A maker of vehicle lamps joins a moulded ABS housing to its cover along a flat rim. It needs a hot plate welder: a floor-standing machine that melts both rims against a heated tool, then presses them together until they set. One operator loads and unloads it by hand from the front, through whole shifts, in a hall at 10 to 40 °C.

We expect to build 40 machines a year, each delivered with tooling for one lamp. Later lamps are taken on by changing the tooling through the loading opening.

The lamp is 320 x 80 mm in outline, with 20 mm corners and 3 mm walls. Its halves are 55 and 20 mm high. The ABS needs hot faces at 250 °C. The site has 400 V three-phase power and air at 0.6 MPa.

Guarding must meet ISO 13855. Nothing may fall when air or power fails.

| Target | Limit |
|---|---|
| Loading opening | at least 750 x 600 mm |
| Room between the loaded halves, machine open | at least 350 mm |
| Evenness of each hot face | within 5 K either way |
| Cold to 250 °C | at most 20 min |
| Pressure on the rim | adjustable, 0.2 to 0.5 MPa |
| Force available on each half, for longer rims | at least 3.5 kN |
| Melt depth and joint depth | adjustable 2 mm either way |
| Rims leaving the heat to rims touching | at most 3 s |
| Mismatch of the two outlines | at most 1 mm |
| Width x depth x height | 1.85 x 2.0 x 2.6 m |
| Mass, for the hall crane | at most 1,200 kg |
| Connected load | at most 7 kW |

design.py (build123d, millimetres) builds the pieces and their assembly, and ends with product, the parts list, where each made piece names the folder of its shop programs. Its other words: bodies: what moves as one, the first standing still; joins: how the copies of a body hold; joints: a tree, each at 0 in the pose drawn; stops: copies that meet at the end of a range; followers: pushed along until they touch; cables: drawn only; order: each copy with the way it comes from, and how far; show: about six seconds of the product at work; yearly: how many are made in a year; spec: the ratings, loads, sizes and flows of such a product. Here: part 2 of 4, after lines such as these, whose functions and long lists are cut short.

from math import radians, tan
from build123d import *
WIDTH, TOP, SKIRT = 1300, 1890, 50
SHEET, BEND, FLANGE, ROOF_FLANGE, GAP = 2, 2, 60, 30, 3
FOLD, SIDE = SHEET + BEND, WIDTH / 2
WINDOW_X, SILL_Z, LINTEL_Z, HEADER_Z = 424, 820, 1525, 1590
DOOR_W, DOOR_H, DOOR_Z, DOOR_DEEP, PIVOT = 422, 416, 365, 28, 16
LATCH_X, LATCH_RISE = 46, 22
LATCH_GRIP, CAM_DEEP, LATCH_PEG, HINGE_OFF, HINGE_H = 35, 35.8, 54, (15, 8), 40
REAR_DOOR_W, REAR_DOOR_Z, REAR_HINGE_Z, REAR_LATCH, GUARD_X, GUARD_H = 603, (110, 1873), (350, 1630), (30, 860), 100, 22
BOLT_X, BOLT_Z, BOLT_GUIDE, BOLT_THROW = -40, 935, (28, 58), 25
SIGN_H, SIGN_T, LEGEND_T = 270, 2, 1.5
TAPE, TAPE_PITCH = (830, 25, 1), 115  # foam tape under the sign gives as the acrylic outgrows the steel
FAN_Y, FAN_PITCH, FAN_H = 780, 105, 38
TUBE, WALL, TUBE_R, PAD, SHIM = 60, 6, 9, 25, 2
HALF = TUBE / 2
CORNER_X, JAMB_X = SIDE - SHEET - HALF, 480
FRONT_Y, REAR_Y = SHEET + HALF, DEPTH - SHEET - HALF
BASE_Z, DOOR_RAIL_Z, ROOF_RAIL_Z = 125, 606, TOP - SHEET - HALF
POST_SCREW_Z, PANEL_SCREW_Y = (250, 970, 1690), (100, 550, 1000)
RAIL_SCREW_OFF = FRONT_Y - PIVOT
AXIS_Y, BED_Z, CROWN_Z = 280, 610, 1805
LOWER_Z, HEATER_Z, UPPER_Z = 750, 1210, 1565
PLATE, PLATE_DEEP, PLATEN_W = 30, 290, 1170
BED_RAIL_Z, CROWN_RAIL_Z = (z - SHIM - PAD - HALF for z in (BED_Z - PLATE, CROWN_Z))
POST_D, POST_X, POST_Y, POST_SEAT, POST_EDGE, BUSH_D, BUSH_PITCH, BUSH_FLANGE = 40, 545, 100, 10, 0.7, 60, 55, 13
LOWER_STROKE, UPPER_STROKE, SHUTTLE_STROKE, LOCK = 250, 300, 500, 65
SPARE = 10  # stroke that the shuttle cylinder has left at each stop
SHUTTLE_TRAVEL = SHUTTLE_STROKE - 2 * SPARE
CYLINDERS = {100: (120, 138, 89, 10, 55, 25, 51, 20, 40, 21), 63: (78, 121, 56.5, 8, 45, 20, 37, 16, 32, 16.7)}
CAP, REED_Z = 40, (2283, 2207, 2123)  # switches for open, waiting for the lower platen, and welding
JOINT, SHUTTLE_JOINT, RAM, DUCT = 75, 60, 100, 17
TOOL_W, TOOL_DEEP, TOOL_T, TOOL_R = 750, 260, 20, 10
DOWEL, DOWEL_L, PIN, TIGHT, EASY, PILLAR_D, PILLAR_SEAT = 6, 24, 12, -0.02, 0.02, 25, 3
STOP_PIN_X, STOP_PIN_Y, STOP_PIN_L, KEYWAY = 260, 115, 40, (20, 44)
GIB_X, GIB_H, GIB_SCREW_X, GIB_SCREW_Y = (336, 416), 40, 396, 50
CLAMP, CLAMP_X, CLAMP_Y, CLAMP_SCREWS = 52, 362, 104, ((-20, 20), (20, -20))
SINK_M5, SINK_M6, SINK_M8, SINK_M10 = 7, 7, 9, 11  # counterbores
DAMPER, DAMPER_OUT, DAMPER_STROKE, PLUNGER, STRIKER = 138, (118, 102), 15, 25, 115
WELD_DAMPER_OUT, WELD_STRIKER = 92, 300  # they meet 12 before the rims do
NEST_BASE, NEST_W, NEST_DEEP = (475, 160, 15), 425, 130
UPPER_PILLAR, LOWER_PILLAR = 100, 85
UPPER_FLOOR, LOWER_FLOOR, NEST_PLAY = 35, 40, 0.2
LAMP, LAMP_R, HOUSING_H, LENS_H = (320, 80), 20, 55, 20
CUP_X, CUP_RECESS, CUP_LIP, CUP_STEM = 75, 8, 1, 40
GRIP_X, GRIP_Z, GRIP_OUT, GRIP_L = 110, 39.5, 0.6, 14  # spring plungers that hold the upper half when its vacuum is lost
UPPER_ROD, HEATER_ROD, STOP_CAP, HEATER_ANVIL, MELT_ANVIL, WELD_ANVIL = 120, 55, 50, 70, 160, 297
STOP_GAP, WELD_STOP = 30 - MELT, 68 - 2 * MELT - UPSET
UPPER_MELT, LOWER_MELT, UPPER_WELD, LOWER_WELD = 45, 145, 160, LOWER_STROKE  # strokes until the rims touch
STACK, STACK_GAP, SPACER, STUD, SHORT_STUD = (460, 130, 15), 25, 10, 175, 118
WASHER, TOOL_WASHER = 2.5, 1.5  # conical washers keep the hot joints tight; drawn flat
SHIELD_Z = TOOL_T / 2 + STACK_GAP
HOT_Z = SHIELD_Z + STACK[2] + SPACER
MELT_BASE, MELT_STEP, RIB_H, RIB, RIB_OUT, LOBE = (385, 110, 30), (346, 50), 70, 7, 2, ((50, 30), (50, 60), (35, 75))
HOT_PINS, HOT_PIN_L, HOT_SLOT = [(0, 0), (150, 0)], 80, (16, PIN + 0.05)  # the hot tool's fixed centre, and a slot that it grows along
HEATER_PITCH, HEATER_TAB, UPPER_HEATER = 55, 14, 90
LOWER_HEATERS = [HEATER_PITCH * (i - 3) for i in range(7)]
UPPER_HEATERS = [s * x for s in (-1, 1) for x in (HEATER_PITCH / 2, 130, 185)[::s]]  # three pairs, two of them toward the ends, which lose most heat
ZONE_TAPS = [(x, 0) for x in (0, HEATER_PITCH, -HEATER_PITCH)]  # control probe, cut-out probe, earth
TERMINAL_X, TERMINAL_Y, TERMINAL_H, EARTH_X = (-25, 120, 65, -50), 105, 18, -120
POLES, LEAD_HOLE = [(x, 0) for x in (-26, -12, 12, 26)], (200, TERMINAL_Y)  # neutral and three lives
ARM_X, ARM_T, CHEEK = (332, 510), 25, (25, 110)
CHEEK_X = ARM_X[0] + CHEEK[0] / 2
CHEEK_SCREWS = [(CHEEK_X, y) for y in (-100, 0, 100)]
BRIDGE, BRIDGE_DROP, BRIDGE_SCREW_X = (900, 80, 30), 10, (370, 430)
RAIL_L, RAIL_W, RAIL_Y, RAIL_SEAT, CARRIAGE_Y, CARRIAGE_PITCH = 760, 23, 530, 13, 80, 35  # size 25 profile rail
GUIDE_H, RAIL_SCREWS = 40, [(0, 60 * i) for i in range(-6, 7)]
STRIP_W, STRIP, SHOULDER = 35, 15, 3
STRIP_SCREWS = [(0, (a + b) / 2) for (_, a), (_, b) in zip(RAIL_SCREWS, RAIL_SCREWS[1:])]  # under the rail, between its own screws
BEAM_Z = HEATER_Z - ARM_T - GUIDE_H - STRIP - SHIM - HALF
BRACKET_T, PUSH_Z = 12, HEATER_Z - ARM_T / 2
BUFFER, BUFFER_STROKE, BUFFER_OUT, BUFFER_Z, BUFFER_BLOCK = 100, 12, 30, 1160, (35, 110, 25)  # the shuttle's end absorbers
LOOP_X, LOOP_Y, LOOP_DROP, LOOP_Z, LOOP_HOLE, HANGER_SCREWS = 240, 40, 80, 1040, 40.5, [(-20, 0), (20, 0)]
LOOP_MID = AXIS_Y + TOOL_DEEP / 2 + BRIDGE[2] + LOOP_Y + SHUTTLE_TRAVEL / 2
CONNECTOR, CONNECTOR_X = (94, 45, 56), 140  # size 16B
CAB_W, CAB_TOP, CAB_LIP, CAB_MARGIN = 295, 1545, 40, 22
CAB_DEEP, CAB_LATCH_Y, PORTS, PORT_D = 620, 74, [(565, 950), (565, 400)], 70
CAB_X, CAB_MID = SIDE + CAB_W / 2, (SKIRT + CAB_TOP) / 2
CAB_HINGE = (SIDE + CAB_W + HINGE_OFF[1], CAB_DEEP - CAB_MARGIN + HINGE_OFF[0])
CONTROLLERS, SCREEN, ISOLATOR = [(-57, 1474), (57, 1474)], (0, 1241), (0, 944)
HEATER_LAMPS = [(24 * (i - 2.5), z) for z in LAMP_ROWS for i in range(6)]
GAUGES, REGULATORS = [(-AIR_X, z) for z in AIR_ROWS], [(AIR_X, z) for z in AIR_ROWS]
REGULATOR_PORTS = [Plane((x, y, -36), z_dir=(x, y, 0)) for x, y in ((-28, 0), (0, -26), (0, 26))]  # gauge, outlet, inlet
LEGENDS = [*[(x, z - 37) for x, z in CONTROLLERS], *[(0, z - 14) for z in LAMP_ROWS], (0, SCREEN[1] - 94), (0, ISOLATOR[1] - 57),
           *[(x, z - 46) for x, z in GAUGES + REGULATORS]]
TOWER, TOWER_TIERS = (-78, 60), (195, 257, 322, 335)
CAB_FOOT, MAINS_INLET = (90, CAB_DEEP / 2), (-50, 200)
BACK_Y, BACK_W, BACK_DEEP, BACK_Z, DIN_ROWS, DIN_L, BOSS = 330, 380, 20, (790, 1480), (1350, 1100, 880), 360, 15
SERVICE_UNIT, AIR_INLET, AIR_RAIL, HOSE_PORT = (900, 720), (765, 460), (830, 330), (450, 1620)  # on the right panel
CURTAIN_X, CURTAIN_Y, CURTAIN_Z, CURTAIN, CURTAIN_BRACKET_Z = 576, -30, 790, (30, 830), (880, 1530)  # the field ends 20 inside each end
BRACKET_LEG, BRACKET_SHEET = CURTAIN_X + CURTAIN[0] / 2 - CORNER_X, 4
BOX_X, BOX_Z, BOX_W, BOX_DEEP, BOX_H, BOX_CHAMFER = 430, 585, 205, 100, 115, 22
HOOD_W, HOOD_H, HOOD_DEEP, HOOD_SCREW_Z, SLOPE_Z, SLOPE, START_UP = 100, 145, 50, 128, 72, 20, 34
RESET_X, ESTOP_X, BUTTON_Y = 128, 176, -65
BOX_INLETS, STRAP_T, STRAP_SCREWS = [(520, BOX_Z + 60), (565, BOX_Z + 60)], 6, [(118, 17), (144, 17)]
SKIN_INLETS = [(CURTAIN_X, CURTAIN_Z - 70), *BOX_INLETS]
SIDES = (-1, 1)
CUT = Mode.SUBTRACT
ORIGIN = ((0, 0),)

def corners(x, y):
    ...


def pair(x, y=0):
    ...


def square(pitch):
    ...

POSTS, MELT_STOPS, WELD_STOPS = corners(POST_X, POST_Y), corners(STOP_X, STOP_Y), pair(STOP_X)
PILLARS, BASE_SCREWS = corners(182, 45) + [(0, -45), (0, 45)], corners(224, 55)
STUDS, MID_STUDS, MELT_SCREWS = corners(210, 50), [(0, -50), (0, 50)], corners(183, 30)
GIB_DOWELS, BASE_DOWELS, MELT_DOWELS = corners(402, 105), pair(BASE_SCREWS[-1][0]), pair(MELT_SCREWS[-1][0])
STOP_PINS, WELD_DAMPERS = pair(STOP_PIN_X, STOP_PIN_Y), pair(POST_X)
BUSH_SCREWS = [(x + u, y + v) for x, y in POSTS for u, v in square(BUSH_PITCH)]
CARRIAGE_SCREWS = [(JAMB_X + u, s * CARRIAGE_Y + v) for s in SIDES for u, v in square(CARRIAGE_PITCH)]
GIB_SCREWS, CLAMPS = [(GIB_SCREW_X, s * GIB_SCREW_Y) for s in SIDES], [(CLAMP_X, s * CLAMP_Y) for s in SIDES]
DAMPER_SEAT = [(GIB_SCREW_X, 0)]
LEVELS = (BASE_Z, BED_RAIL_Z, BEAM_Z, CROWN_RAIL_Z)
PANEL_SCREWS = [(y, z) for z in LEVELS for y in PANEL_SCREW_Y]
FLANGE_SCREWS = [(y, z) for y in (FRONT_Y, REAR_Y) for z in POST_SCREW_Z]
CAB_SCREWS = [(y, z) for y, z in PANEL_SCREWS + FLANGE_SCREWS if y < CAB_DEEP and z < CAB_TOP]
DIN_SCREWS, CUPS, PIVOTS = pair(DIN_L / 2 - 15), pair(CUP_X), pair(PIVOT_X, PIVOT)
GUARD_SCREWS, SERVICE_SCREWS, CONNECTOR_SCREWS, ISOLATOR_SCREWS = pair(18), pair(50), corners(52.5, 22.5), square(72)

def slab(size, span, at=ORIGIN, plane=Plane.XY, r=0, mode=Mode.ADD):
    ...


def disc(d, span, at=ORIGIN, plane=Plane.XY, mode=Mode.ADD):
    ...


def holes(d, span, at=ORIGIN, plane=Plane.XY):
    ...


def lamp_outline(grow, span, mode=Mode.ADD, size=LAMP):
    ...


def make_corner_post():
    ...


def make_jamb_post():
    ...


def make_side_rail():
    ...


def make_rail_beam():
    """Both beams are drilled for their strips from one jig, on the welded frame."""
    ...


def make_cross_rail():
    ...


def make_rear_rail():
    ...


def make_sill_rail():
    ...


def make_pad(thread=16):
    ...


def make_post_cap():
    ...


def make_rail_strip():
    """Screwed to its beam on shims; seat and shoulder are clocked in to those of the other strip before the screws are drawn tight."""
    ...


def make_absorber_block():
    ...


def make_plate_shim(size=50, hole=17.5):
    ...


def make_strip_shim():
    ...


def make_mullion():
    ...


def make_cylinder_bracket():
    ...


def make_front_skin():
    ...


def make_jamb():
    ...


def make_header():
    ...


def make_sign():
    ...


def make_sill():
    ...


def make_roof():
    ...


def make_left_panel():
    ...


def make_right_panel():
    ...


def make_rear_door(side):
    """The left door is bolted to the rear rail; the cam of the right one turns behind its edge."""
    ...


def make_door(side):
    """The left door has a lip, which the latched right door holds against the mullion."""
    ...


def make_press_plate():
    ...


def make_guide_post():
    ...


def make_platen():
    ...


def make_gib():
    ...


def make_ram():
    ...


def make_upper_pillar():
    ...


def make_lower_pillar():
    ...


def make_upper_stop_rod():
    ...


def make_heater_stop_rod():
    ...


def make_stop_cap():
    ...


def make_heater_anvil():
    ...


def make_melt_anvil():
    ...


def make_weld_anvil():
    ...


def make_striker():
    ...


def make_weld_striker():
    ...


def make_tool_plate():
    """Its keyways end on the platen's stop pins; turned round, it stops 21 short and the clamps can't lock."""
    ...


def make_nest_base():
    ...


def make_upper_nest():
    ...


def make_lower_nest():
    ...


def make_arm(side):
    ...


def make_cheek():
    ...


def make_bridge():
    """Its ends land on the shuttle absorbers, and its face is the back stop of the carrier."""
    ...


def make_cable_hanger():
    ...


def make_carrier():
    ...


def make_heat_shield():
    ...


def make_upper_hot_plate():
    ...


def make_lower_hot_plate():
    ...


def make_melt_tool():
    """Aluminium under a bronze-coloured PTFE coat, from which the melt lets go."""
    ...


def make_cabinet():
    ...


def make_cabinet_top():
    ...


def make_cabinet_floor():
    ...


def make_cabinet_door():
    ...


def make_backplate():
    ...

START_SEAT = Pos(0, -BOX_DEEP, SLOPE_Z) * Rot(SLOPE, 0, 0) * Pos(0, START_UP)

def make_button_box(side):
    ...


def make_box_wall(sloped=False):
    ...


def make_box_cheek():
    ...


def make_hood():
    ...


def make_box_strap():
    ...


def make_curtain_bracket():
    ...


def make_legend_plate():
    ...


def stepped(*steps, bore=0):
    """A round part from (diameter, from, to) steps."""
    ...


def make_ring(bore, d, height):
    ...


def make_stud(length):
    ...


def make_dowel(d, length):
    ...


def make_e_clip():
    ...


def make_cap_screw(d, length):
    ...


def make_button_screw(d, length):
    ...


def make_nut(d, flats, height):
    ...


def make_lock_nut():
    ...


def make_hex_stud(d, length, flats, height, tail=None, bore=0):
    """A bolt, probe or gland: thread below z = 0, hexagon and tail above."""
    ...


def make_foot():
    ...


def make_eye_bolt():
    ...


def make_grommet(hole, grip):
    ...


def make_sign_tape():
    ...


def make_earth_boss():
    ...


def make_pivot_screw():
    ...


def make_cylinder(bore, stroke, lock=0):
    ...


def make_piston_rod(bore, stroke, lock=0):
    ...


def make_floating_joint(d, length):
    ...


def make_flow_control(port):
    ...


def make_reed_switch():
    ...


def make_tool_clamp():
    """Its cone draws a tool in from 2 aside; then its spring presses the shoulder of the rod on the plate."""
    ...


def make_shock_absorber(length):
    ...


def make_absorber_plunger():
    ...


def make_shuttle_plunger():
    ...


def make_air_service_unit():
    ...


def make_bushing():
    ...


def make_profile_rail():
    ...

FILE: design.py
def make_carriage():
    with BuildPart() as carriage:
        slab((48, 84), (5.5, GUIDE_H))
        slab((RAIL_W + 0.06, 84), (0, 22.03), mode=CUT)
        slab((5, 84), (8.5, 13.97), pair(RAIL_W / 2))
        holes(6, (GUIDE_H - 8, GUIDE_H), square(CARRIAGE_PITCH))
    return carriage.part


def make_vacuum_cup():
    """The lip stands above the floor of the nest, so that the work squeezes it and seals."""
    with BuildPart() as cup:
        add(stepped((30, 0, CUP_RECESS + CUP_LIP), (10, -CUP_STEM, 0), bore=4))
        holes(22, (CUP_RECESS - 2, CUP_RECESS + CUP_LIP))
    return cup.part


def make_spring_plunger():
    """Drawn with its nose pressed in by the work, which it touches at z = 0."""
    return stepped((3, 0, GRIP_OUT), (6, GRIP_OUT, GRIP_OUT + GRIP_L))


def make_lamp_half(height):
    with BuildPart() as half:
        lamp_outline(0, (0, height))
        lamp_outline(-3, (3, height), CUT)
    return half.part


# Bought electrics and panel parts: the panel's face is z = 0

def make_cartridge(d, length):
    with BuildPart() as heater:
        disc(d - 0.05, (-length, 6))
        slab((HEATER_TAB + 5, 9), (0, 1), [((HEATER_TAB + 5) / 2, 0)])
        holes(4.5, (0, 1), [(HEATER_TAB, 0)])
    return heater.part


def make_ceramic_terminal():
    with BuildPart() as block:
        slab((66, 24), (0, TERMINAL_H), r=2)
        holes(5.5, (0, TERMINAL_H))
        holes(8, (12, TERMINAL_H), POLES)
    return block.part


def make_tool_socket():
    with BuildPart() as socket:
        slab((117, 57), (0, 6), r=4)
        slab(CONNECTOR, (0, CONNECTOR[2]), r=4)
        holes(5.5, (0, 6), CONNECTOR_SCREWS)
    return socket.part


def make_tool_plug():
    with BuildPart() as hood:
        slab(CONNECTOR, (0, CONNECTOR[2]), r=4)
        fillet(hood.edges().group_by(Axis.Z)[-1], 3)
        disc(32, (0, 45), [(0, CONNECTOR[2] / 2)], Plane.XZ)
    return hood.part


def make_guard_switch():
    with BuildPart() as switch:
        slab((50, 24), (0, GUARD_H), r=2)
        holes(5.5, (0, GUARD_H), GUARD_SCREWS)
    return switch.part


def make_guard_actuator():
    with BuildPart() as actuator:
        slab((50, GUARD_H), (0, 30), r=2)
        holes(5, (0, 9), GUARD_SCREWS)
    return actuator.part


def make_controller():
    with BuildPart() as unit:
        slab((48, 48), (0, 7), r=2)
        slab((44.6, 44.6), (-75, 0))
        slab((40, 24), (6, 7), [(0, 7)], mode=CUT)
        slab((8, 7), (7, 8), [(10 * i - 15, -14) for i in range(4)], r=2)
    return unit.part


def make_fixing_frame(w, h):
    with BuildPart() as frame:
        slab((w + 12, h + 12), (-SHEET - 10, -SHEET))
        slab((w, h), (-SHEET - 10, -SHEET), mode=CUT)
    return frame.part


def make_touch_panel():
    with BuildPart() as panel:
        slab((228, 168), (0, 8), r=5)
        chamfer(panel.edges().group_by(Axis.Z)[-1], 3)
        slab((190, 130), (6.5, 8), r=4, mode=CUT)
        slab((152, 86), (4.5, 8), mode=CUT)
        slab((214, 151), (-40, 0))
    return panel.part


def make_touch_glass():
    with BuildPart() as glass:
        slab((152, 86), (4.5, 6))
    return glass.part


def make_isolator_plate():
    with BuildPart() as plate:
        slab((90, 90), (0, 8), r=6)
        disc(22, (-16, 0))
        Hole(8.2 / 2)
        holes(4.5, (0, 8), ISOLATOR_SCREWS)
        holes(7.5, (4, 8), ISOLATOR_SCREWS)
    return plate.part


def make_isolator_knob():
    with BuildPart() as knob:
        disc(80, (8, 22))
        holes(68, (18, 22))
        with BuildSketch(Plane.XY.offset(18)) as grip:
            Polygon((-30, 0), (-10, -11), (46, -9), (46, 9), (-10, 11), align=None)
            fillet(grip.vertices(), 4)
        extrude(amount=28)
        fillet(knob.edges().group_by(Axis.Z)[-1], 2)
        holes(5, (43, 46))
        disc(8, (-16, 8))
    return knob.part


def make_isolator_block():
    with BuildPart() as block:
        slab((55, 70), (-75, -12), r=3)
        holes(22, (-16, -12))
    return block.part


def make_gauge():
    with BuildPart() as gauge:
        add(stepped((50, 0, 9), (40, -26, 0), (9.7, -40, -26)))
        holes(40, (4, 9))
        slab((4, 0.8), (3.7, 4), list(PolarLocations(17, 11, -45, 270, endpoint=True)), mode=CUT)
        disc(6, (4, 6))
        slab((22, 1.6), (4, 5.5), [(6, 0)], Plane.XY.rotated((0, 0, 55)))
    return gauge.part


def make_regulator():
    with BuildPart() as body:
        slab((56, 52), (-60, -SHEET), r=6)
        for mouth in REGULATOR_PORTS:
            holes(13.157, (-10, 0), plane=mouth)  # G1/4
        disc(36, (-SHEET, 12))
        holes(10.2, (0, 12))
    return body.part


def make_regulator_knob():
    with BuildPart() as knob:
        add(stepped((10, 0, 12), (33, 12, 52)))
        chamfer(knob.edges().sort_by(Axis.Z)[-1], 3)
        holes(5, (22, 52), list(PolarLocations(17.5, 10)))
    return knob.part


def make_button_body():
    with BuildPart() as body:
        add(stepped((30, 0, 10), (22, -16, 0), (20, -42, -16)))
        holes(20.2, (1, 10))
    return body.part


def make_mushroom():
    with BuildPart() as head:
        add(stepped((20, 5, 15), (40, 15, 25)))
        fillet(head.edges().sort_by(Axis.Z)[-1], 6)
    return head.part


def make_reset_button():
    return stepped((20, 5, 15))


def make_indicator():
    return stepped((6, 2, 7), (10, 0, 2), (8, -18, 0))


def make_tower_base():
    return stepped((22, -14, 0), (30, 0, 4), (14, 4, 105), (28, 105, 128), (42, 128, TOWER_TIERS[0]))


def make_tower_tier(k):
    return stepped((46, *TOWER_TIERS[k:k + 2]), (48, TOWER_TIERS[k], TOWER_TIERS[k] + 4))


def make_mains_plug():
    return stepped((40, -35, 0), (80, -135, -35), (63, -180, -135))


def make_curtain_plug():
    return stepped((14, -18, 0), (10, -32, -18))


def make_curtain_bar():
    size, length = CURTAIN
    with BuildPart() as bar:
        slab((size, size), (10, length - 10), r=4)
        slab((2, 14), (20, length - 20), [(-size / 2, 0)], mode=CUT)
        holes(6, (2, size / 2), [(0, z - CURTAIN_Z) for z in CURTAIN_BRACKET_Z], Plane.YZ)
    return bar.part


def make_curtain_cap():
    with BuildPart() as cap:
        slab((CURTAIN[0],) * 2, (0, 10), r=4)
        chamfer(cap.edges().group_by(Axis.Z)[-1], 2)
    return cap.part

def make_latch_plate():
    with BuildPart() as plate:
        slab((26, 88), (0, 3), [(0, -27)], r=3)
        disc(22, (-22, 0))
        disc(15, (3, 7), [(0, -LATCH_PEG)])
        disc(5, (-SHEET, 0), [(0, -LATCH_PEG)])
        Hole(10.2 / 2)
    return plate.part


def make_latch_handle():
    with BuildPart() as handle:
        slab((16, 55), (3, 8), [(0, -17)], r=4)
        disc(10, (-22, 3))
        slab((7, 7), (-CAM_DEEP - 3, 0))
    return handle.part


def make_latch_cam():
    with BuildPart() as cam:
        slab((50, 18), (-CAM_DEEP - 3, -CAM_DEEP), [(-16, 0)], r=6)
        disc(16, (-CAM_DEEP, -22))
        slab((7, 7), (-CAM_DEEP - 3, 0), mode=CUT)
    return cam.part


def make_hinge_pin():
    """The pin passes right through the socket, and a clip in its groove keeps the door from being lifted off."""
    with BuildPart() as pin:
        add(stepped((13, -HINGE_H, 0), (8, 0, HINGE_H + 0.2), (6, 0, HINGE_H + 1), (8, HINGE_H + 0.95, HINGE_H + 4)))
        slab((HINGE_OFF[1], 6), (-HINGE_H, 0), [(-HINGE_OFF[1] / 2, 0)])
    return pin.part


def make_hinge_socket():
    with BuildPart() as socket:
        disc(13, (0, HINGE_H))
        slab((6, HINGE_OFF[0]), (0, HINGE_H), [(0, -HINGE_OFF[0] / 2)])
        Hole(8.2 / 2)
    return socket.part


def make_bolt_guide():
    span, reach = (-BOLT_GUIDE[1] / 2, BOLT_GUIDE[1] / 2), LATCH_GRIP - SHEET + HALF - RAIL_SCREW_OFF
    with BuildPart() as guide:
        slab((BOLT_GUIDE[0], reach + 8), span, [(0, (reach - 8) / 2)])
        slab((BOLT_GUIDE[0] - 6, reach - 11), span, [(0, (reach + 5) / 2)], mode=CUT)
        Hole(8.2 / 2)
        holes(7, (5, 8), [(0, z) for z in (-20, 0, 20)], Plane.XZ)
    return guide.part


def make_bolt_rod():
    foot = -BOLT_GUIDE[1] / 2
    return stepped((16, foot - 14, foot), (8, foot, BEAM_Z - HALF - BOLT_Z + BOLT_THROW - 5))


def make_fan():
    with BuildPart() as fan:
        slab((120, 120), (0, FAN_H), r=6)
        holes(112, (0, FAN_H - 2))
        slab((6, 76), (0, FAN_H), [(9 * i, 0) for i in range(-4, 5)], mode=CUT)
        disc(45, (6, FAN_H))
        holes(4.5, (0, FAN_H), square(FAN_PITCH))
    return fan.part


def make_din_rail():
    with BuildPart() as rail:  # EN 60715 top hat, 35 x 7.5
        slab((DIN_L, 27), (0, 7.5))
        slab((DIN_L, 35), (6.5, 7.5))
        slab((DIN_L, 25), (1, 7.5), mode=CUT)
        holes(5.5, (0, 1), DIN_SCREWS)
    return rail.part

# Units clipped on the rails. Name: rating, row, places along the rail, width, height, depth
# Rows 0 to 2 are in the cabinet; row 3, with all that lets air out, is in the base of the machine, behind the rear doors.
MODULES = {
    "Breaker": ("residual-current circuit breaker 4-pole 400 V 20 A, 30 mA", 0, [-121], 72, 85, 70),
    "Control breaker": ("circuit breaker 1-pole 230 V 4 A", 0, [-167], 18, 85, 70),
    "Contactor": ("contactor 3-pole 25 A, coil 24 V", 0, [-60], 45, 80, 85),
    "Solid state relay": ("solid state relay 230 V 25 A on heat sink", 0, [-5, 50], 45, 100, 110),
    "Limiter": ("two-zone overtemperature cut-out 24 V 3 W", 0, [120], 70, 90, 70),
    "Power supply": ("power supply 230 V to 24 V 120 W", 1, [-135], 40, 125, 110),
    "PLC": ("PLC 24 V 10 W", 1, [-50], 110, 90, 75),
    "Safety relay": ("safety controller for two-hand start, curtain, rear door and emergency stop 24 V 4 W", 1, [40], 45, 100, 110),
    "Terminal strip": ("terminal strip 32 A with earth terminals", 1, [120], 80, 50, 45),
    "Heater monitor": ("heater monitor 24 V 3 W, 12 channels, each with fuse, current sensor and lamp output", 2, [0], 160, 90, 70),
    "Valve island": ("valve island 24 V 8 W, three dual-pressure 5/3 valves with pilot checks, 3/2 valves for brakes, separately fed ones for clamps",
                     3, [-85], 130, 150, 75),
    "Balance valve": ("counterbalance valve G1/2, 0.5 to 2 bar, with bypass check", 3, [5], 40, 100, 60),
    "Safety valve": ("monitored two-channel soft-start dump valve G1/2 with silencer 24 V 6 W", 3, [65], 70, 150, 85),
    "Ejector": ("vacuum ejector with valve, vacuum check valve and switch 24 V 2 W", 3, [115, 142], 25, 100, 70),
}


def make_module(name):
    w, h, deep = MODULES[name][3:]
    with BuildPart() as module:
        slab((w, h), (3, 0.7 * deep))
        slab((w, h / 2), (0.7 * deep, deep))
        slab((w, 35.2), (6.4, 7.5), mode=CUT)
        slab((w, 34), (3, 7.5), mode=CUT)
    return module.part


# Places

FLIP, TURN = Rot(0, 180, 0), Rot(0, 0, 180)


def front(x, z, y=0):
    return Pos(x, y, z) * Rot(90, 0, 0)


def rear(x, z, y):
    return Pos(x, y, z) * Rot(-90, 0, 0)


def flank(side, y, z, x=SIDE):
    return Pos(side * x, y, z) * Rot(90, side * 90, 0)


def on(bases, points=ORIGIN, z=0, turn=Rot()):
    return [base * Pos(x, y, z) * turn for base in bases for x, y in points]


def copies(piece, places):
    return [place * piece for place in places]


def ports(base, bore, stroke, lock=0):
    cap, dead = CYLINDERS[bore][:2]
    return [base * front(0, -lock - z, -cap / 2) for z in (CAP / 2, dead + stroke - CAP / 2)]


BED, LOWER, HEATER = (Pos(0, AXIS_Y, z) for z in (BED_Z, LOWER_Z, HEATER_Z))
CROWN, UPPER = (Pos(0, AXIS_Y, z) * FLIP for z in (CROWN_Z, UPPER_Z))
PLATES, PLATENS = [BED, CROWN], [LOWER, UPPER]
GIBS = [table * turn for table in (LOWER, UPPER, HEATER) for turn in (TURN, Rot())]
ARMS = GIBS[4:]
DAMPERS = [*on(GIBS[:2], DAMPER_SEAT, GIB_H + DAMPER_OUT[0]), *on(GIBS[2:4], DAMPER_SEAT, GIB_H + DAMPER_OUT[1]),
           *on([UPPER], WELD_DAMPERS, WELD_DAMPER_OUT)]
STACKS = [HEATER * Pos(0, 0, TOOL_T / 2) * turn for turn in (Rot(), FLIP)]
MELT_TOOL = STACKS[1] * Pos(0, 0, HOT_Z + STACK[2])
PILLAR_Z = TOOL_T + NEST_BASE[2]
NESTS = [LOWER * Pos(0, 0, PILLAR_Z + LOWER_PILLAR), UPPER * Pos(0, 0, PILLAR_Z + UPPER_PILLAR)]
SUCKERS = on(NESTS[:1], CUPS, LOWER_FLOOR - CUP_RECESS) + on(NESTS[1:], CUPS, UPPER_FLOOR - CUP_RECESS)
GRIPS = on([NESTS[1], NESTS[1] * TURN], pair(GRIP_X, -LAMP[1] / 2), GRIP_Z, front(0, 0))  # two in front, two behind
CAPS = on([UPPER], MELT_STOPS, TOOL_T + UPPER_ROD + STOP_GAP) + on([HEATER * FLIP], MELT_STOPS, HEATER_ROD + STOP_GAP)
UPPER_ZONE = STACKS[0] * rear(0, HOT_Z + STACK[2] / 2, STACK[1] / 2)
LOWER_ZONE = STACKS[0] * rear(0, -HOT_Z - STACK[2] - MELT_BASE[2] / 2, MELT_BASE[1] / 2)
CARTRIDGES = [UPPER_ZONE * Pos(x, 0) for x in UPPER_HEATERS] + [LOWER_ZONE * Pos(x, 0) for x in LOWER_HEATERS]
ZONES = [UPPER_ZONE, LOWER_ZONE * Pos(-HEATER_PITCH / 2, 0)]
PROBES = on(ZONES, ZONE_TAPS[:2])
TERMINALS = [STACKS[0] * Pos(x, TERMINAL_Y) * turn * Pos(0, 0, TOOL_T / 2) for x, turn in zip(TERMINAL_X, (Rot(), Rot(), FLIP, FLIP))]
LOWER_CYLINDER, UPPER_CYLINDER = on(PLATES, z=-PLATE)
SHUTTLE_CYLINDER = front(0, PUSH_Z, REAR_Y - HALF)
BRIDGE_BACK = rear(0, PUSH_Z, AXIS_Y + TOOL_DEEP / 2 + BRIDGE[2])
BUFFERS = [front(s * (JAMB_X - HALF - BUFFER_BLOCK[0] / 2), BUFFER_Z, BRIDGE_BACK.position.Y + y) * turn
           for y, turn in ((-BRIDGE[2], FLIP), (SHUTTLE_TRAVEL, Rot())) for s in SIDES]
HANGERS = [Pos(SIDE - SHEET, LOOP_MID, LOOP_Z) * Rot(0, 0, 90), Pos(LOOP_X, BRIDGE_BACK.position.Y, PUSH_Z)]
LOOP_GLANDS = on(HANGERS, [(0, LOOP_Y)], -LOOP_DROP, FLIP)
TOOL_SOCKET, TOOL_PLUG = (BRIDGE_BACK * Pos(CONNECTOR_X, BRIDGE_DROP, z) for z in (0, CONNECTOR[2]))
JOINTS = [LOWER * Pos(0, 0, -PLATE), UPPER * Pos(0, 0, -PLATE - RAM)]
PRESS_PORTS = ports(LOWER_CYLINDER, 100, LOWER_STROKE, LOCK) + on(ports(UPPER_CYLINDER, 100, UPPER_STROKE, LOCK), turn=Rot(0, 0, 155))
SHUTTLE_PORTS = on(ports(SHUTTLE_CYLINDER * TURN, 63, SHUTTLE_STROKE), turn=TURN)
REEDS = [Pos(-CYLINDERS[100][2] / 2, AXIS_Y - CYLINDERS[100][2] / 2, z) for z in REED_Z]
REEDS.append(REEDS[0] * Pos(0, CYLINDERS[100][2], -UPPER_MELT) * TURN)  # melting, on a rear tie rod
STRIPS = [Pos(s * JAMB_X, RAIL_Y, BEAM_Z + HALF + SHIM) for s in SIDES]
PLATE_PADS = on([Pos(0, AXIS_Y, z) for z in (BED_RAIL_Z, CROWN_RAIL_Z)], corners(CORNER_X, POST_Y), HALF)
CORNERS = [Pos(s * CORNER_X, y) for s in SIDES for y in (FRONT_Y, REAR_Y)]
CABINET, PANEL = Pos(CAB_X, 0), front(CAB_X, 0)
FEET = [*CORNERS, CABINET * Pos(*CAB_FOOT)]
CAB_DOOR = flank(1, CAB_DEEP / 2, CAB_MID, SIDE + CAB_W + LATCH_GRIP - SHEET)
REAR_DOOR_Y = REAR_Y + HALF + LATCH_GRIP
LATCHES = [front(LATCH_X, DOOR_Z + LATCH_RISE), CAB_DOOR * Pos(CAB_LATCH_Y - CAB_DEEP / 2, 0), front(*REAR_LATCH, REAR_DOOR_Y) * FLIP]
BOLT, GUARD = Pos(BOLT_X, REAR_Y + RAIL_SCREW_OFF, BOLT_Z), Pos(GUARD_X, REAR_Y + RAIL_SCREW_OFF, BEAM_Z - HALF) * FLIP
ACTUATOR = front(GUARD_X, BEAM_Z - HALF - GUARD_H / 2, REAR_DOOR_Y - SHEET)
DOOR_PIVOTS = on([Pos(0, 0, BASE_Z + HALF), Pos(0, 0, DOOR_RAIL_Z - HALF) * FLIP], PIVOTS)
HINGES = [Pos(*CAB_HINGE, CAB_MID + s * 500) for s in SIDES] + [  # cabinet door, left and right rear doors
    Pos(s * (REAR_DOOR_W + HINGE_OFF[0]), REAR_Y + HALF + HINGE_OFF[1], z) * Rot(0, 0, 90) for s in SIDES for z in REAR_HINGE_Z]
BACK_X = SIDE + SHEET + BACK_DEEP
DIN_RAILS = [flank(1, BACK_Y, z, BACK_X) for z in DIN_ROWS] + [flank(-1, *AIR_RAIL, SHEET - SIDE)]
CLIPPED = {name: [DIN_RAILS[row] * Pos(u, 0) for u in places] for name, (_, row, places, *_) in MODULES.items()}
BOSSES = [flank(1, BACK_Y + BACK_W / 2 - 30, PORTS[0][1], BACK_X), CAB_DOOR * Pos(250, 200, -SHEET) * FLIP]
# Earth points: cabinet, its door, frame, carrier, upper hot plate, melt tool
EARTHS = [*on(BOSSES, z=BOSS), Pos(JAMB_X, PANEL_SCREW_Y[1], BEAM_Z - HALF) * FLIP, HEATER * Pos(EARTH_X, TERMINAL_Y, TOOL_T),
          *on(ZONES, ZONE_TAPS[2:])]
GLAND, BULKHEAD, SERVICE = CABINET * rear(*MAINS_INLET, CAB_DEEP), flank(1, *AIR_INLET), flank(1, *SERVICE_UNIT)
TOWER_FOOT, SWITCH = CABINET * Pos(*TOWER, CAB_TOP), PANEL * Pos(*ISOLATOR)
STARTS = [Pos(s * JAMB_X, 0, BOX_Z) * START_SEAT for s in SIDES]
ESTOPS, RESETS = ([Pos(s * (BOX_X + x), BUTTON_Y, BOX_Z + BOX_H) for s in SIDES] for x in (ESTOP_X, RESET_X))
THROUGH_PANEL = [*STARTS, *ESTOPS, *RESETS, *LATCHES, TOWER_FOOT, BULKHEAD]
SKIN_GLANDS = [rear(s * x, z, SHEET) * Rot(0, 0, 30) for s in SIDES for x, z in SKIN_INLETS]
CURTAINS = [Pos(s * CURTAIN_X, CURTAIN_Y, CURTAIN_Z) * Rot(0, 0, 90 - 90 * s) for s in SIDES]
BRACKETS = [Pos(s * CORNER_X, 0, z) * Rot(0, 90 - 90 * s, 0) for s in SIDES for z in CURTAIN_BRACKET_Z]
FAN, PLUG = Pos(0, FAN_Y, TOP), front(CAB_X + MAINS_INLET[0], 40, CAB_DEEP + 260)
SIGN = front(0, HEADER_Z + BEND + SIGN_H / 2)

if __name__ == "__main__":
    skin_screw = make_button_screw(6, 12)
    assembly = Compound(children=[
        *copies(make_corner_post(), CORNERS),  # Corner post
        *copies(make_jamb_post(), [Pos(s * JAMB_X, FRONT_Y) for s in SIDES]),  # Jamb post
        *copies(make_side_rail(), [Pos(s * CORNER_X, 0, z) * Rot(0, 90 - 90 * s, 0) for s in SIDES for z in LEVELS]),  # Side rail
        *copies(make_rail_beam(), [Pos(s * JAMB_X, 0, BEAM_Z) for s in SIDES]),  # Rail beam
        *copies(make_cross_rail(), [Pos(0, FRONT_Y, z) for z in (BASE_Z, ROOF_RAIL_Z)]),  # Cross rail
        *copies(make_cross_rail(), [rear(0, z, REAR_Y) for z in (BASE_Z, ROOF_RAIL_Z)]),  # Cross rail
        Pos(0, REAR_Y, BEAM_Z) * make_rear_rail(),  # Rear rail
        *copies(make_sill_rail(), [Pos(0, FRONT_Y, DOOR_RAIL_Z) * FLIP, Pos(0, FRONT_Y, SILL_Z - SHEET - HALF)]),  # Sill rail
        *copies(make_pad(), on(CORNERS, z=SKIRT)),  # Pad
        *copies(make_pad(), PLATE_PADS),  # Pad
        FEET[4] * Pos(0, 0, SKIRT + SHEET) * make_pad(),  # Pad
        *copies(make_post_cap(), on(CORNERS, z=TOP - SHEET - PAD)),  # Post cap
        *copies(make_strip_shim(), on(STRIPS, STRIP_SCREWS, -SHIM)),  # Strip shim
        *copies(make_rail_strip(), STRIPS),  # Rail strip
        *copies(make_cap_screw(6, 25), on(STRIPS, STRIP_SCREWS, STRIP - SINK_M6)),  # Strip screw
        *copies(make_absorber_block(), on(BUFFERS, z=-BUFFER_OUT)),  # Absorber block
        Pos(0, 0, (BASE_Z + DOOR_RAIL_Z) / 2) * make_mullion(),  # Mullion
        SHUTTLE_CYLINDER * make_cylinder_bracket(),  # Cylinder bracket
        *copies(make_foot(), FEET),  # Foot
        *copies(make_nut(16, 24, 14.8), on(CORNERS, z=SKIRT, turn=FLIP) + on(FEET[4:], z=SKIRT + SHEET + PAD)),  # Foot nut

        *copies(make_plate_shim(), on(PLATE_PADS, z=PAD)),  # Plate shim
        *copies(make_press_plate(), PLATES),  # Press plate
        *copies(make_cap_screw(16, 50), on([BED, Pos(0, AXIS_Y, CROWN_Z + PLATE)], corners(CORNER_X, POST_Y))),  # Plate screw
        *copies(make_guide_post(), on([BED], POSTS, -POST_SEAT)),  # Guide post
        *copies(make_cap_screw(16, 50), on(PLATES, POSTS, -PLATE, FLIP)),  # Post screw
        *copies(make_platen(), PLATENS),  # Platen
        *copies(make_bushing(), on(PLATENS, POSTS, -PLATE)),  # Ball bushing
        *copies(make_cap_screw(8, 30), on(PLATENS, BUSH_SCREWS, -PLATE - BUSH_FLANGE, FLIP)),  # Bushing screw
        LOWER_CYLINDER * make_cylinder(100, LOWER_STROKE, LOCK),  # Lower cylinder
        LOWER_CYLINDER * make_piston_rod(100, LOWER_STROKE, LOCK),  # Lower piston rod
        UPPER_CYLINDER * make_cylinder(100, UPPER_STROKE, LOCK),  # Upper cylinder
        UPPER_CYLINDER * make_piston_rod(100, UPPER_STROKE, LOCK),  # Upper piston rod
        *copies(make_cap_screw(10, 45), on(PLATES, square(CYLINDERS[100][2]))),  # Cylinder screw
        *copies(make_floating_joint(20, JOINT), JOINTS),  # Floating joint
        *copies(make_nut(20, 30, 10), on(JOINTS, z=-JOINT, turn=FLIP)),  # Rod nut
        JOINTS[1] * make_ram(),  # Ram
        *copies(make_flow_control(CYLINDERS[100][9]), PRESS_PORTS),  # Flow control
        *copies(make_reed_switch(), REEDS),  # Reed switch
        *copies(make_gib(), GIBS),  # Gib
        *copies(make_dowel(DOWEL, DOWEL_L), on(GIBS, GIB_DOWELS[2:], -DOWEL_L / 2)),  # Dowel
        *copies(make_dowel(DOWEL, DOWEL_L), on(PLATENS, BASE_DOWELS, TOOL_T - DOWEL_L / 2) + on([MELT_TOOL], MELT_DOWELS, -DOWEL_L / 2)),  # Dowel

        *copies(make_dowel(PIN, STOP_PIN_L), on(PLATENS, STOP_PINS, TOOL_T - 2 - STOP_PIN_L)),  # Stop pin
        *copies(make_cap_screw(10, 50), on(GIBS, GIB_SCREWS, GIB_H - SINK_M10)),  # Gib screw
        *copies(make_tool_clamp(), on(GIBS, CLAMPS, GIB_H)),  # Tool clamp
        *copies(make_cap_screw(5, 55), on(on(GIBS, CLAMPS, GIB_H), CLAMP_SCREWS, CLAMP - SINK_M5)),  # Clamp screw
        *copies(make_shock_absorber(DAMPER), DAMPERS),  # Shock absorber
        *copies(make_absorber_plunger(), DAMPERS),  # Absorber plunger
        *copies(make_nut(20, 30, 10), on(GIBS[:4], DAMPER_SEAT, GIB_H) + on([UPPER], WELD_DAMPERS)),  # Absorber nut
        *copies(make_striker(), on(ARMS, DAMPER_SEAT, -ARM_T, FLIP) + on(ARMS[::-1], DAMPER_SEAT, GIB_H)),  # Striker
        *copies(make_weld_striker(), on([LOWER], WELD_DAMPERS[::-1])),  # Weld striker

        *copies(make_tool_plate(), PLATENS),  # Tool plate
        *copies(make_nest_base(), on(PLATENS, z=TOOL_T)),  # Nest base
        *copies(make_cap_screw(10, 30), on(PLATENS, BASE_SCREWS, PILLAR_Z)),  # Base screw
        *copies(make_lower_pillar(), on([LOWER], PILLARS, PILLAR_Z - PILLAR_SEAT)),  # Lower pillar
        *copies(make_upper_pillar(), on([UPPER], PILLARS, PILLAR_Z - PILLAR_SEAT)),  # Upper pillar
        *copies(make_cap_screw(8, 25), on(PLATENS, PILLARS, TOOL_T + SINK_M8, FLIP)),  # Pillar screw
        NESTS[0] * make_lower_nest(),  # Lower nest
        NESTS[1] * make_upper_nest(),  # Upper nest
        *copies(make_vacuum_cup(), SUCKERS),  # Vacuum cup
        *copies(make_spring_plunger(), GRIPS),  # Spring plunger
        NESTS[0] * Pos(0, 0, LOWER_FLOOR) * make_lamp_half(LENS_H),  # Workpiece lower half
        NESTS[1] * Pos(0, 0, UPPER_FLOOR) * make_lamp_half(HOUSING_H),  # Workpiece upper half
        *copies(make_upper_stop_rod(), on([UPPER], MELT_STOPS, TOOL_T)),  # Upper stop rod

        *copies(make_heater_stop_rod(), on([HEATER * FLIP], MELT_STOPS)),  # Heater stop rod
        *copies(make_stop_cap(), CAPS),  # Stop cap
        *copies(make_nut(12, 18, 10.8), on(CAPS, turn=FLIP) + on([UPPER], WELD_STOPS, TOOL_T)),  # Stop nut
        *copies(make_heater_anvil(), on([HEATER], MELT_STOPS, TOOL_T)),  # Heater anvil
        *copies(make_melt_anvil(), on([LOWER], MELT_STOPS, TOOL_T)),  # Melt anvil
        *copies(make_weld_anvil(), on([LOWER], WELD_STOPS, TOOL_T)),  # Weld anvil
        *copies(make_hex_stud(12, 75, 18, 7.5), on([UPPER], WELD_STOPS, TOOL_T + WELD_STOP - 7.5)),  # Weld stop bolt

        *copies(make_profile_rail(), on(STRIPS, z=STRIP)),  # Profile rail
        *copies(make_cap_screw(6, 25), on(STRIPS, RAIL_SCREWS, STRIP + RAIL_SEAT)),  # Rail screw
        *copies(make_shock_absorber(BUFFER), BUFFERS),  # Shuttle absorber
        *copies(make_shuttle_plunger(), on(BUFFERS[:2], z=-BUFFER_STROKE) + BUFFERS[2:]),  # Shuttle plunger
        *copies(make_nut(20, 30, 10), on(BUFFERS, z=-BUFFER_OUT - BUFFER_BLOCK[2], turn=FLIP)),  # Absorber nut
        *copies(make_carriage(), on([HEATER], corners(JAMB_X, CARRIAGE_Y), -ARM_T - GUIDE_H)),  # Carriage
        ARMS[0] * make_arm(-1),  # Left arm
        ARMS[1] * make_arm(1),  # Right arm
        *copies(make_cap_screw(6, 25), on(ARMS, CARRIAGE_SCREWS, -SINK_M6)),  # Carriage screw
        *copies(make_cheek(), on(ARMS, [(CHEEK_X, 0)], -ARM_T)),  # Cheek
        *copies(make_cap_screw(8, 30), on(ARMS, CHEEK_SCREWS, -SINK_M8)),  # Cheek screw
        BRIDGE_BACK * FLIP * make_bridge(),  # Bridge
        *copies(make_cap_screw(8, 45), [BRIDGE_BACK * Pos(s * x, 0) for s in SIDES for x in BRIDGE_SCREW_X]),  # Bridge screw
        *copies(make_cable_hanger(), HANGERS),  # Cable hanger
        *copies(skin_screw, on([flank(1, LOOP_MID, LOOP_Z), BRIDGE_BACK * Pos(LOOP_X, 0, SHEET)], HANGER_SCREWS)),  # Hanger screw
        *copies(make_nut(6, 10, 5.2), on([flank(1, LOOP_MID, LOOP_Z)], HANGER_SCREWS, -2 * SHEET, FLIP)),  # Hanger nut
        *copies(make_hex_stud(40, 12, 46, 7, (44, 42), 28), LOOP_GLANDS),  # Loop gland
        *copies(make_nut(40, 46, 7), on(LOOP_GLANDS, z=-SHEET, turn=FLIP)),  # Loop gland nut
        TOOL_SOCKET * make_tool_socket(),  # Tool socket
        *copies(make_cap_screw(5, 16), on([TOOL_SOCKET], CONNECTOR_SCREWS, 6)),  # Socket screw
        TOOL_PLUG * make_tool_plug(),  # Tool plug
        SHUTTLE_CYLINDER * TURN * make_cylinder(63, SHUTTLE_STROKE),  # Shuttle cylinder
        SHUTTLE_CYLINDER * Pos(0, 0, SHUTTLE_STROKE - SPARE) * make_piston_rod(63, SHUTTLE_STROKE),  # Shuttle piston rod
        *copies(make_cap_screw(8, 25), on([SHUTTLE_CYLINDER], square(CYLINDERS[63][2]), BRACKET_T)),  # Bracket screw
        BRIDGE_BACK * FLIP * make_floating_joint(16, SHUTTLE_JOINT),  # Shuttle joint
        BRIDGE_BACK * Pos(0, 0, SHUTTLE_JOINT) * make_nut(16, 24, 8),  # Shuttle rod nut
        *copies(make_flow_control(CYLINDERS[63][9]), SHUTTLE_PORTS),  # Shuttle flow control

        HEATER * make_carrier(),  # Carrier
        *copies(make_stud(STUD), on(STACKS[:1], STUDS, STUD / 2)),  # Stud
        *copies(make_stud(SHORT_STUD), on(STACKS[:1], MID_STUDS, SHORT_STUD / 2)),  # Short stud
        *copies(make_dowel(PIN, HOT_PIN_L), on(STACKS[1:], HOT_PINS, HOT_Z + STACK[2] - 3 - HOT_PIN_L)),  # Locating pin
        *copies(make_nut(10, 16, 8.4), on(STACKS, STUDS + MID_STUDS, TOOL_T / 2)),  # Carrier nut
        *copies(make_nut(10, 16, 8.4), on(STACKS, STUDS + MID_STUDS, SHIELD_Z, FLIP)),  # Levelling nut
        *copies(make_heat_shield(), on(STACKS, z=SHIELD_Z)),  # Heat shield
        *copies(make_ring(10.5, 25, SPACER), on(STACKS, STUDS + MID_STUDS, HOT_Z - SPACER)),  # Ceramic spacer
        STACKS[0] * Pos(0, 0, HOT_Z) * make_upper_hot_plate(),  # Upper hot plate
        STACKS[1] * Pos(0, 0, HOT_Z) * make_lower_hot_plate(),  # Lower hot plate
        *copies(make_ring(10.5, 23, WASHER), on(STACKS, STUDS, HOT_Z + STACK[2])),  # Conical washer
        *copies(make_nut(10, 16, 8.4), on(STACKS, STUDS, HOT_Z + STACK[2] + WASHER)),  # Stack nut
        MELT_TOOL * make_melt_tool(),  # Melt tool
        *copies(make_ring(6.4, 14, TOOL_WASHER), on([MELT_TOOL], MELT_SCREWS, MELT_BASE[2]) + on([MELT_TOOL], MELT_SCREWS, -STACK[2], FLIP)),  # Tool washer
        *copies(make_cap_screw(6, 55), on([MELT_TOOL], MELT_SCREWS, MELT_BASE[2] + TOOL_WASHER)),  # Tool screw
        *copies(make_nut(6, 10, 5.2), on([MELT_TOOL], MELT_SCREWS, -STACK[2] - TOOL_WASHER, FLIP)),  # Tool nut
        *copies(make_cartridge(10, UPPER_HEATER), CARTRIDGES[:6]),  # Upper cartridge
        *copies(make_cartridge(16, MELT_BASE[1]), CARTRIDGES[6:]),  # Lower cartridge
        *copies(make_cap_screw(4, 8), on(CARTRIDGES, [(HEATER_TAB, 0)], 1)),  # Tab screw
        *copies(make_hex_stud(6, 12, 10, 5, (5, 18)), PROBES),  # Thermocouple
        *copies(make_ceramic_terminal(), TERMINALS),  # Ceramic terminal
        *copies(make_cap_screw(5, 30), on(TERMINALS, z=TERMINAL_H)),  # Terminal screw
        *copies(make_earth_boss(), BOSSES),  # Earth stud
        *copies(make_ring(6.4, 12, 1), EARTHS),  # Earth lug
        *copies(make_button_screw(6, 8), on(EARTHS[:4], z=1)),  # Earth screw
        *copies(make_ring(6.4, 14, TOOL_WASHER), on(EARTHS[4:], z=1)),  # Tool washer
        *copies(make_button_screw(6, 16), on(EARTHS[4:], z=1 + TOOL_WASHER)),  # Hot earth screw

        make_front_skin(),  # Front skin
        *copies(make_jamb(), [Pos(s * WINDOW_X, 0, (SILL_Z + ROOF_RAIL_Z - HALF) / 2) * Rot(0, 90 - 90 * s, 0) for s in SIDES]),  # Jamb
        make_header(),  # Header
        *copies(make_sign_tape(), on([SIGN], [(0, TAPE_PITCH * i) for i in (-1, 0, 1)])),  # Sign tape
        SIGN * Pos(0, 0, TAPE[2]) * make_sign(),  # Sign
        make_sill(),  # Sill
        Pos(0, 0, TOP) * make_roof(),  # Roof
        Pos(-SIDE, 0) * make_left_panel(),  # Left panel
        Pos(SIDE - SHEET, 0) * make_right_panel(),  # Right panel
        Pos(0, REAR_DOOR_Y) * make_rear_door(-1),  # Left rear door
        Pos(0, REAR_DOOR_Y) * make_rear_door(1),  # Right rear door
        BOLT * make_bolt_guide(),  # Bolt guide
        BOLT * make_bolt_rod(),  # Bolt rod
        GUARD * make_guard_switch(),  # Guard switch
        *copies(make_cap_screw(5, 30), on([GUARD], GUARD_SCREWS, GUARD_H)),  # Guard screw
        ACTUATOR * make_guard_actuator(),  # Guard actuator
        *copies(make_button_screw(5, 8), on([ACTUATOR], GUARD_SCREWS, -SHEET, FLIP)),  # Actuator screw
        *copies(skin_screw, [flank(s, *p) for s in SIDES for p in PANEL_SCREWS + FLANGE_SCREWS if s < 0 or p not in CAB_SCREWS]),  # Panel screw
        *copies(skin_screw, [flank(1, *p, SIDE + SHEET) for p in CAB_SCREWS]),  # Cabinet screw
        *copies(skin_screw, on([Pos(0, 0, SILL_Z), Pos(0, 0, TOP)], PIVOTS)),  # Top screw
        *copies(make_eye_bolt(), [place * Pos(0, 0, TOP) * Rot(0, 0, a) for place, a in zip(CORNERS, (40, -40, -40, 40))]),  # Eye bolt
        FAN * make_fan(),  # Fume fan
        *copies(make_cap_screw(4, 50), on([FAN], square(FAN_PITCH), FAN_H)),  # Fan screw
        *copies(make_lock_nut(), on([FAN], square(FAN_PITCH), -SHEET, FLIP)),  # Fan nut
        Pos(0, 0, DOOR_Z) * make_door(-1),  # Left door
        Pos(0, 0, DOOR_Z) * make_door(1),  # Right door
        *copies(make_pivot_screw(), DOOR_PIVOTS),  # Pivot screw
        *copies(make_ring(8.4, 16, 2), on([Pos(0, 0, DOOR_Z) * turn for turn in (FLIP, Rot())], PIVOTS, DOOR_H / 2)),  # Pivot washer
        *copies(make_latch_plate(), LATCHES),  # Latch plate
        *copies(make_latch_handle(), LATCHES),  # Latch handle
        *copies(make_latch_cam(), LATCHES[:2] + on(LATCHES[2:], turn=TURN)),  # Latch cam

        CABINET * make_cabinet(),  # Cabinet
        CABINET * Pos(0, 0, CAB_TOP) * make_cabinet_top(),  # Cabinet top
        CABINET * Pos(0, CAB_DEEP, SKIRT) * Rot(180, 0, 0) * make_cabinet_floor(),  # Cabinet floor
        Pos(BACK_X, BACK_Y) * make_backplate(),  # Backplate
        CAB_DOOR * make_cabinet_door(),  # Cabinet door
        *copies(make_hinge_pin(), HINGES),  # Hinge pin
        *copies(make_hinge_socket(), HINGES[:4] + on(HINGES[4:], turn=TURN)),  # Hinge socket
        *copies(make_e_clip(), on(HINGES, z=HINGE_H + 0.2, turn=TURN)),  # Hinge clip
        *copies(make_controller(), on([PANEL], CONTROLLERS)),  # Temperature controller
        *copies(make_fixing_frame(44.6, 44.6), on([PANEL], CONTROLLERS)),  # Controller frame

        PANEL * Pos(*SCREEN) * make_touch_panel(),  # Touch panel
        PANEL * Pos(*SCREEN) * make_touch_glass(),  # Touch glass
        PANEL * Pos(*SCREEN) * make_fixing_frame(214, 151),  # Touch panel frame
        *copies(make_indicator(), on([PANEL], HEATER_LAMPS)),  # Indicator
        *copies(make_nut(8, 13, 4), on([PANEL], HEATER_LAMPS, -SHEET, FLIP)),  # Indicator nut
        SWITCH * make_isolator_plate(),  # Isolator plate
        SWITCH * make_isolator_knob(),  # Isolator knob
        SWITCH * make_isolator_block(),  # Isolator block
        *copies(make_cap_screw(4, 12), on([SWITCH], ISOLATOR_SCREWS, 4)),  # Isolator screw
        *copies(make_lock_nut(), on([SWITCH], ISOLATOR_SCREWS, -SHEET, FLIP)),  # Isolator nut
        *copies(make_gauge(), on([PANEL], GAUGES)),  # Gauge
        *copies(make_regulator(), on([PANEL], REGULATORS)),  # Regulator
        *copies(make_regulator_knob(), on([PANEL], REGULATORS)),  # Regulator knob
        *copies(make_ring(40, 52, 8), on([PANEL], GAUGES, -SHEET, FLIP)),  # Gauge clamp
        *copies(make_ring(36, 52, 8), on([PANEL], REGULATORS)),  # Panel ring
        *copies(make_legend_plate(), on([PANEL], LEGENDS)),  # Legend plate
        TOWER_FOOT * make_tower_base(),  # Tower base
        TOWER_FOOT * make_tower_tier(0),  # Green lamp
        TOWER_FOOT * make_tower_tier(1),  # Red lamp
        TOWER_FOOT * make_tower_tier(2),  # Tower cap
        *copies(make_din_rail(), DIN_RAILS),  # DIN rail
        *copies(make_button_screw(5, 8), on(DIN_RAILS[:3], DIN_SCREWS, 1) + on(DIN_RAILS[3:], DIN_SCREWS, -SHEET, FLIP)),  # DIN rail screw
        *copies(make_nut(5, 10, 4), on(DIN_RAILS[:3], DIN_SCREWS, -SHEET, FLIP)),  # Weld nut
        *copies(make_nut(5, 8, 4.7), on(DIN_RAILS[3:], DIN_SCREWS, 1)),  # DIN rail nut
        *copies(make_module("Breaker"), CLIPPED["Breaker"]),  # Breaker
        *copies(make_module("Control breaker"), CLIPPED["Control breaker"]),  # Control breaker
        *copies(make_module("Contactor"), CLIPPED["Contactor"]),  # Contactor
        *copies(make_module("Solid state relay"), CLIPPED["Solid state relay"]),  # Solid state relay
        *copies(make_module("Limiter"), CLIPPED["Limiter"]),  # Limiter
        *copies(make_module("Power supply"), CLIPPED["Power supply"]),  # Power supply
        *copies(make_module("PLC"), CLIPPED["PLC"]),  # PLC
        *copies(make_module("Safety relay"), CLIPPED["Safety relay"]),  # Safety relay
        *copies(make_module("Terminal strip"), CLIPPED["Terminal strip"]),  # Terminal strip
        *copies(make_module("Heater monitor"), CLIPPED["Heater monitor"]),  # Heater monitor
        *copies(make_module("Valve island"), CLIPPED["Valve island"]),  # Valve island
        *copies(make_module("Balance valve"), CLIPPED["Balance valve"]),  # Balance valve
        *copies(make_module("Safety valve"), CLIPPED["Safety valve"]),  # Safety valve
        *copies(make_module("Ejector"), CLIPPED["Ejector"]),  # Ejector
        SERVICE * make_air_service_unit(),  # Air service unit
        *copies(skin_screw, on([SERVICE], SERVICE_SCREWS, -SHEET, FLIP)),  # Service unit screw
        GLAND * make_hex_stud(25, 10, 33, 6, (32, 34), 16),  # Gland
        GLAND * Pos(0, 0, -SHEET) * FLIP * make_nut(25, 32, 6),  # Mains gland nut
        BULKHEAD * make_hex_stud(22, 12, 27, 6, (14, 32), 8),  # Air inlet
        PLUG * make_mains_plug(),  # Mains plug

        *copies(make_grommet(PORT_D, 2 * SHEET), [flank(1, *place, SIDE + SHEET) for place in PORTS]),  # Port grommet
        flank(1, *HOSE_PORT) * make_grommet(40, SHEET),  # Hose grommet

        Pos(-BOX_X, 0, BOX_Z) * make_button_box(-1),  # Left button box
        Pos(BOX_X, 0, BOX_Z) * make_button_box(1),  # Right button box
        *copies(make_box_wall(), [Pos(s * (BOX_X + x) - 1, 0, BOX_Z) for s in SIDES for x in (HOOD_W + 1, BOX_W - 1)]),  # Box wall
        *copies(make_box_cheek(), [Pos(s * (BOX_X + 1) - 1, 0, BOX_Z) for s in SIDES]),  # Box cheek
        *copies(make_hood(), [Pos(s * JAMB_X, 0, BOX_Z) for s in SIDES]),  # Hood
        *copies(make_box_strap(), [Pos(s * BOX_X, -STRAP_T / 2, BOX_Z) * Rot(0, 0, 90 - 90 * s) for s in SIDES]),  # Box strap
        *copies(make_button_screw(5, 8), [rear(s * (BOX_X + x), BOX_Z + z, SHEET) for s in SIDES for x, z in STRAP_SCREWS]),  # Strap screw
        *copies(skin_screw, [front(s * JAMB_X, BOX_Z + HOOD_SCREW_Z, -SHEET) for s in SIDES]),  # Hood screw
        *copies(make_button_body(), STARTS),  # Start switch
        *copies(make_mushroom(), STARTS),  # Start button
        *copies(make_button_body(), ESTOPS),  # Emergency switch
        *copies(make_mushroom(), ESTOPS),  # Emergency button
        *copies(make_button_body(), RESETS),  # Reset switch
        *copies(make_reset_button(), RESETS),  # Reset button
        *copies(make_ring(22, 29, 6), on(THROUGH_PANEL, z=-SHEET, turn=FLIP)),  # Fixing ring
        *copies(make_curtain_bracket(), BRACKETS),  # Curtain bracket
        *copies(skin_screw, on(BRACKETS, turn=front(0, 0, -BRACKET_SHEET))),  # Curtain screw
        *copies(skin_screw, on(BRACKETS, turn=flank(1, CURTAIN_Y, 0, BRACKET_LEG + BRACKET_SHEET))),  # Curtain screw
        *copies(make_curtain_bar(), CURTAINS),  # Curtain bar
        *copies(make_curtain_cap(), on(CURTAINS, z=CURTAIN[1] - 10) + on(CURTAINS, z=10, turn=FLIP)),  # Curtain cap
        *copies(make_curtain_plug(), CURTAINS),  # Curtain plug
        *copies(make_hex_stud(12, 8, 15, 5, (14, 20), 6), SKIN_GLANDS),  # Skin gland
        *copies(make_nut(12, 15, 5), on(SKIN_GLANDS, z=-SHEET, turn=FLIP)),  # Gland nut
    ])


def ids(piece, first=1, last=None):
    return [f"{piece}-{n}" for n in range(first, (last or first) + 1)]


def share(piece, count, k):
    """The k-th set of so many copies."""
    return ids(piece, k * count + 1, (k + 1) * count)
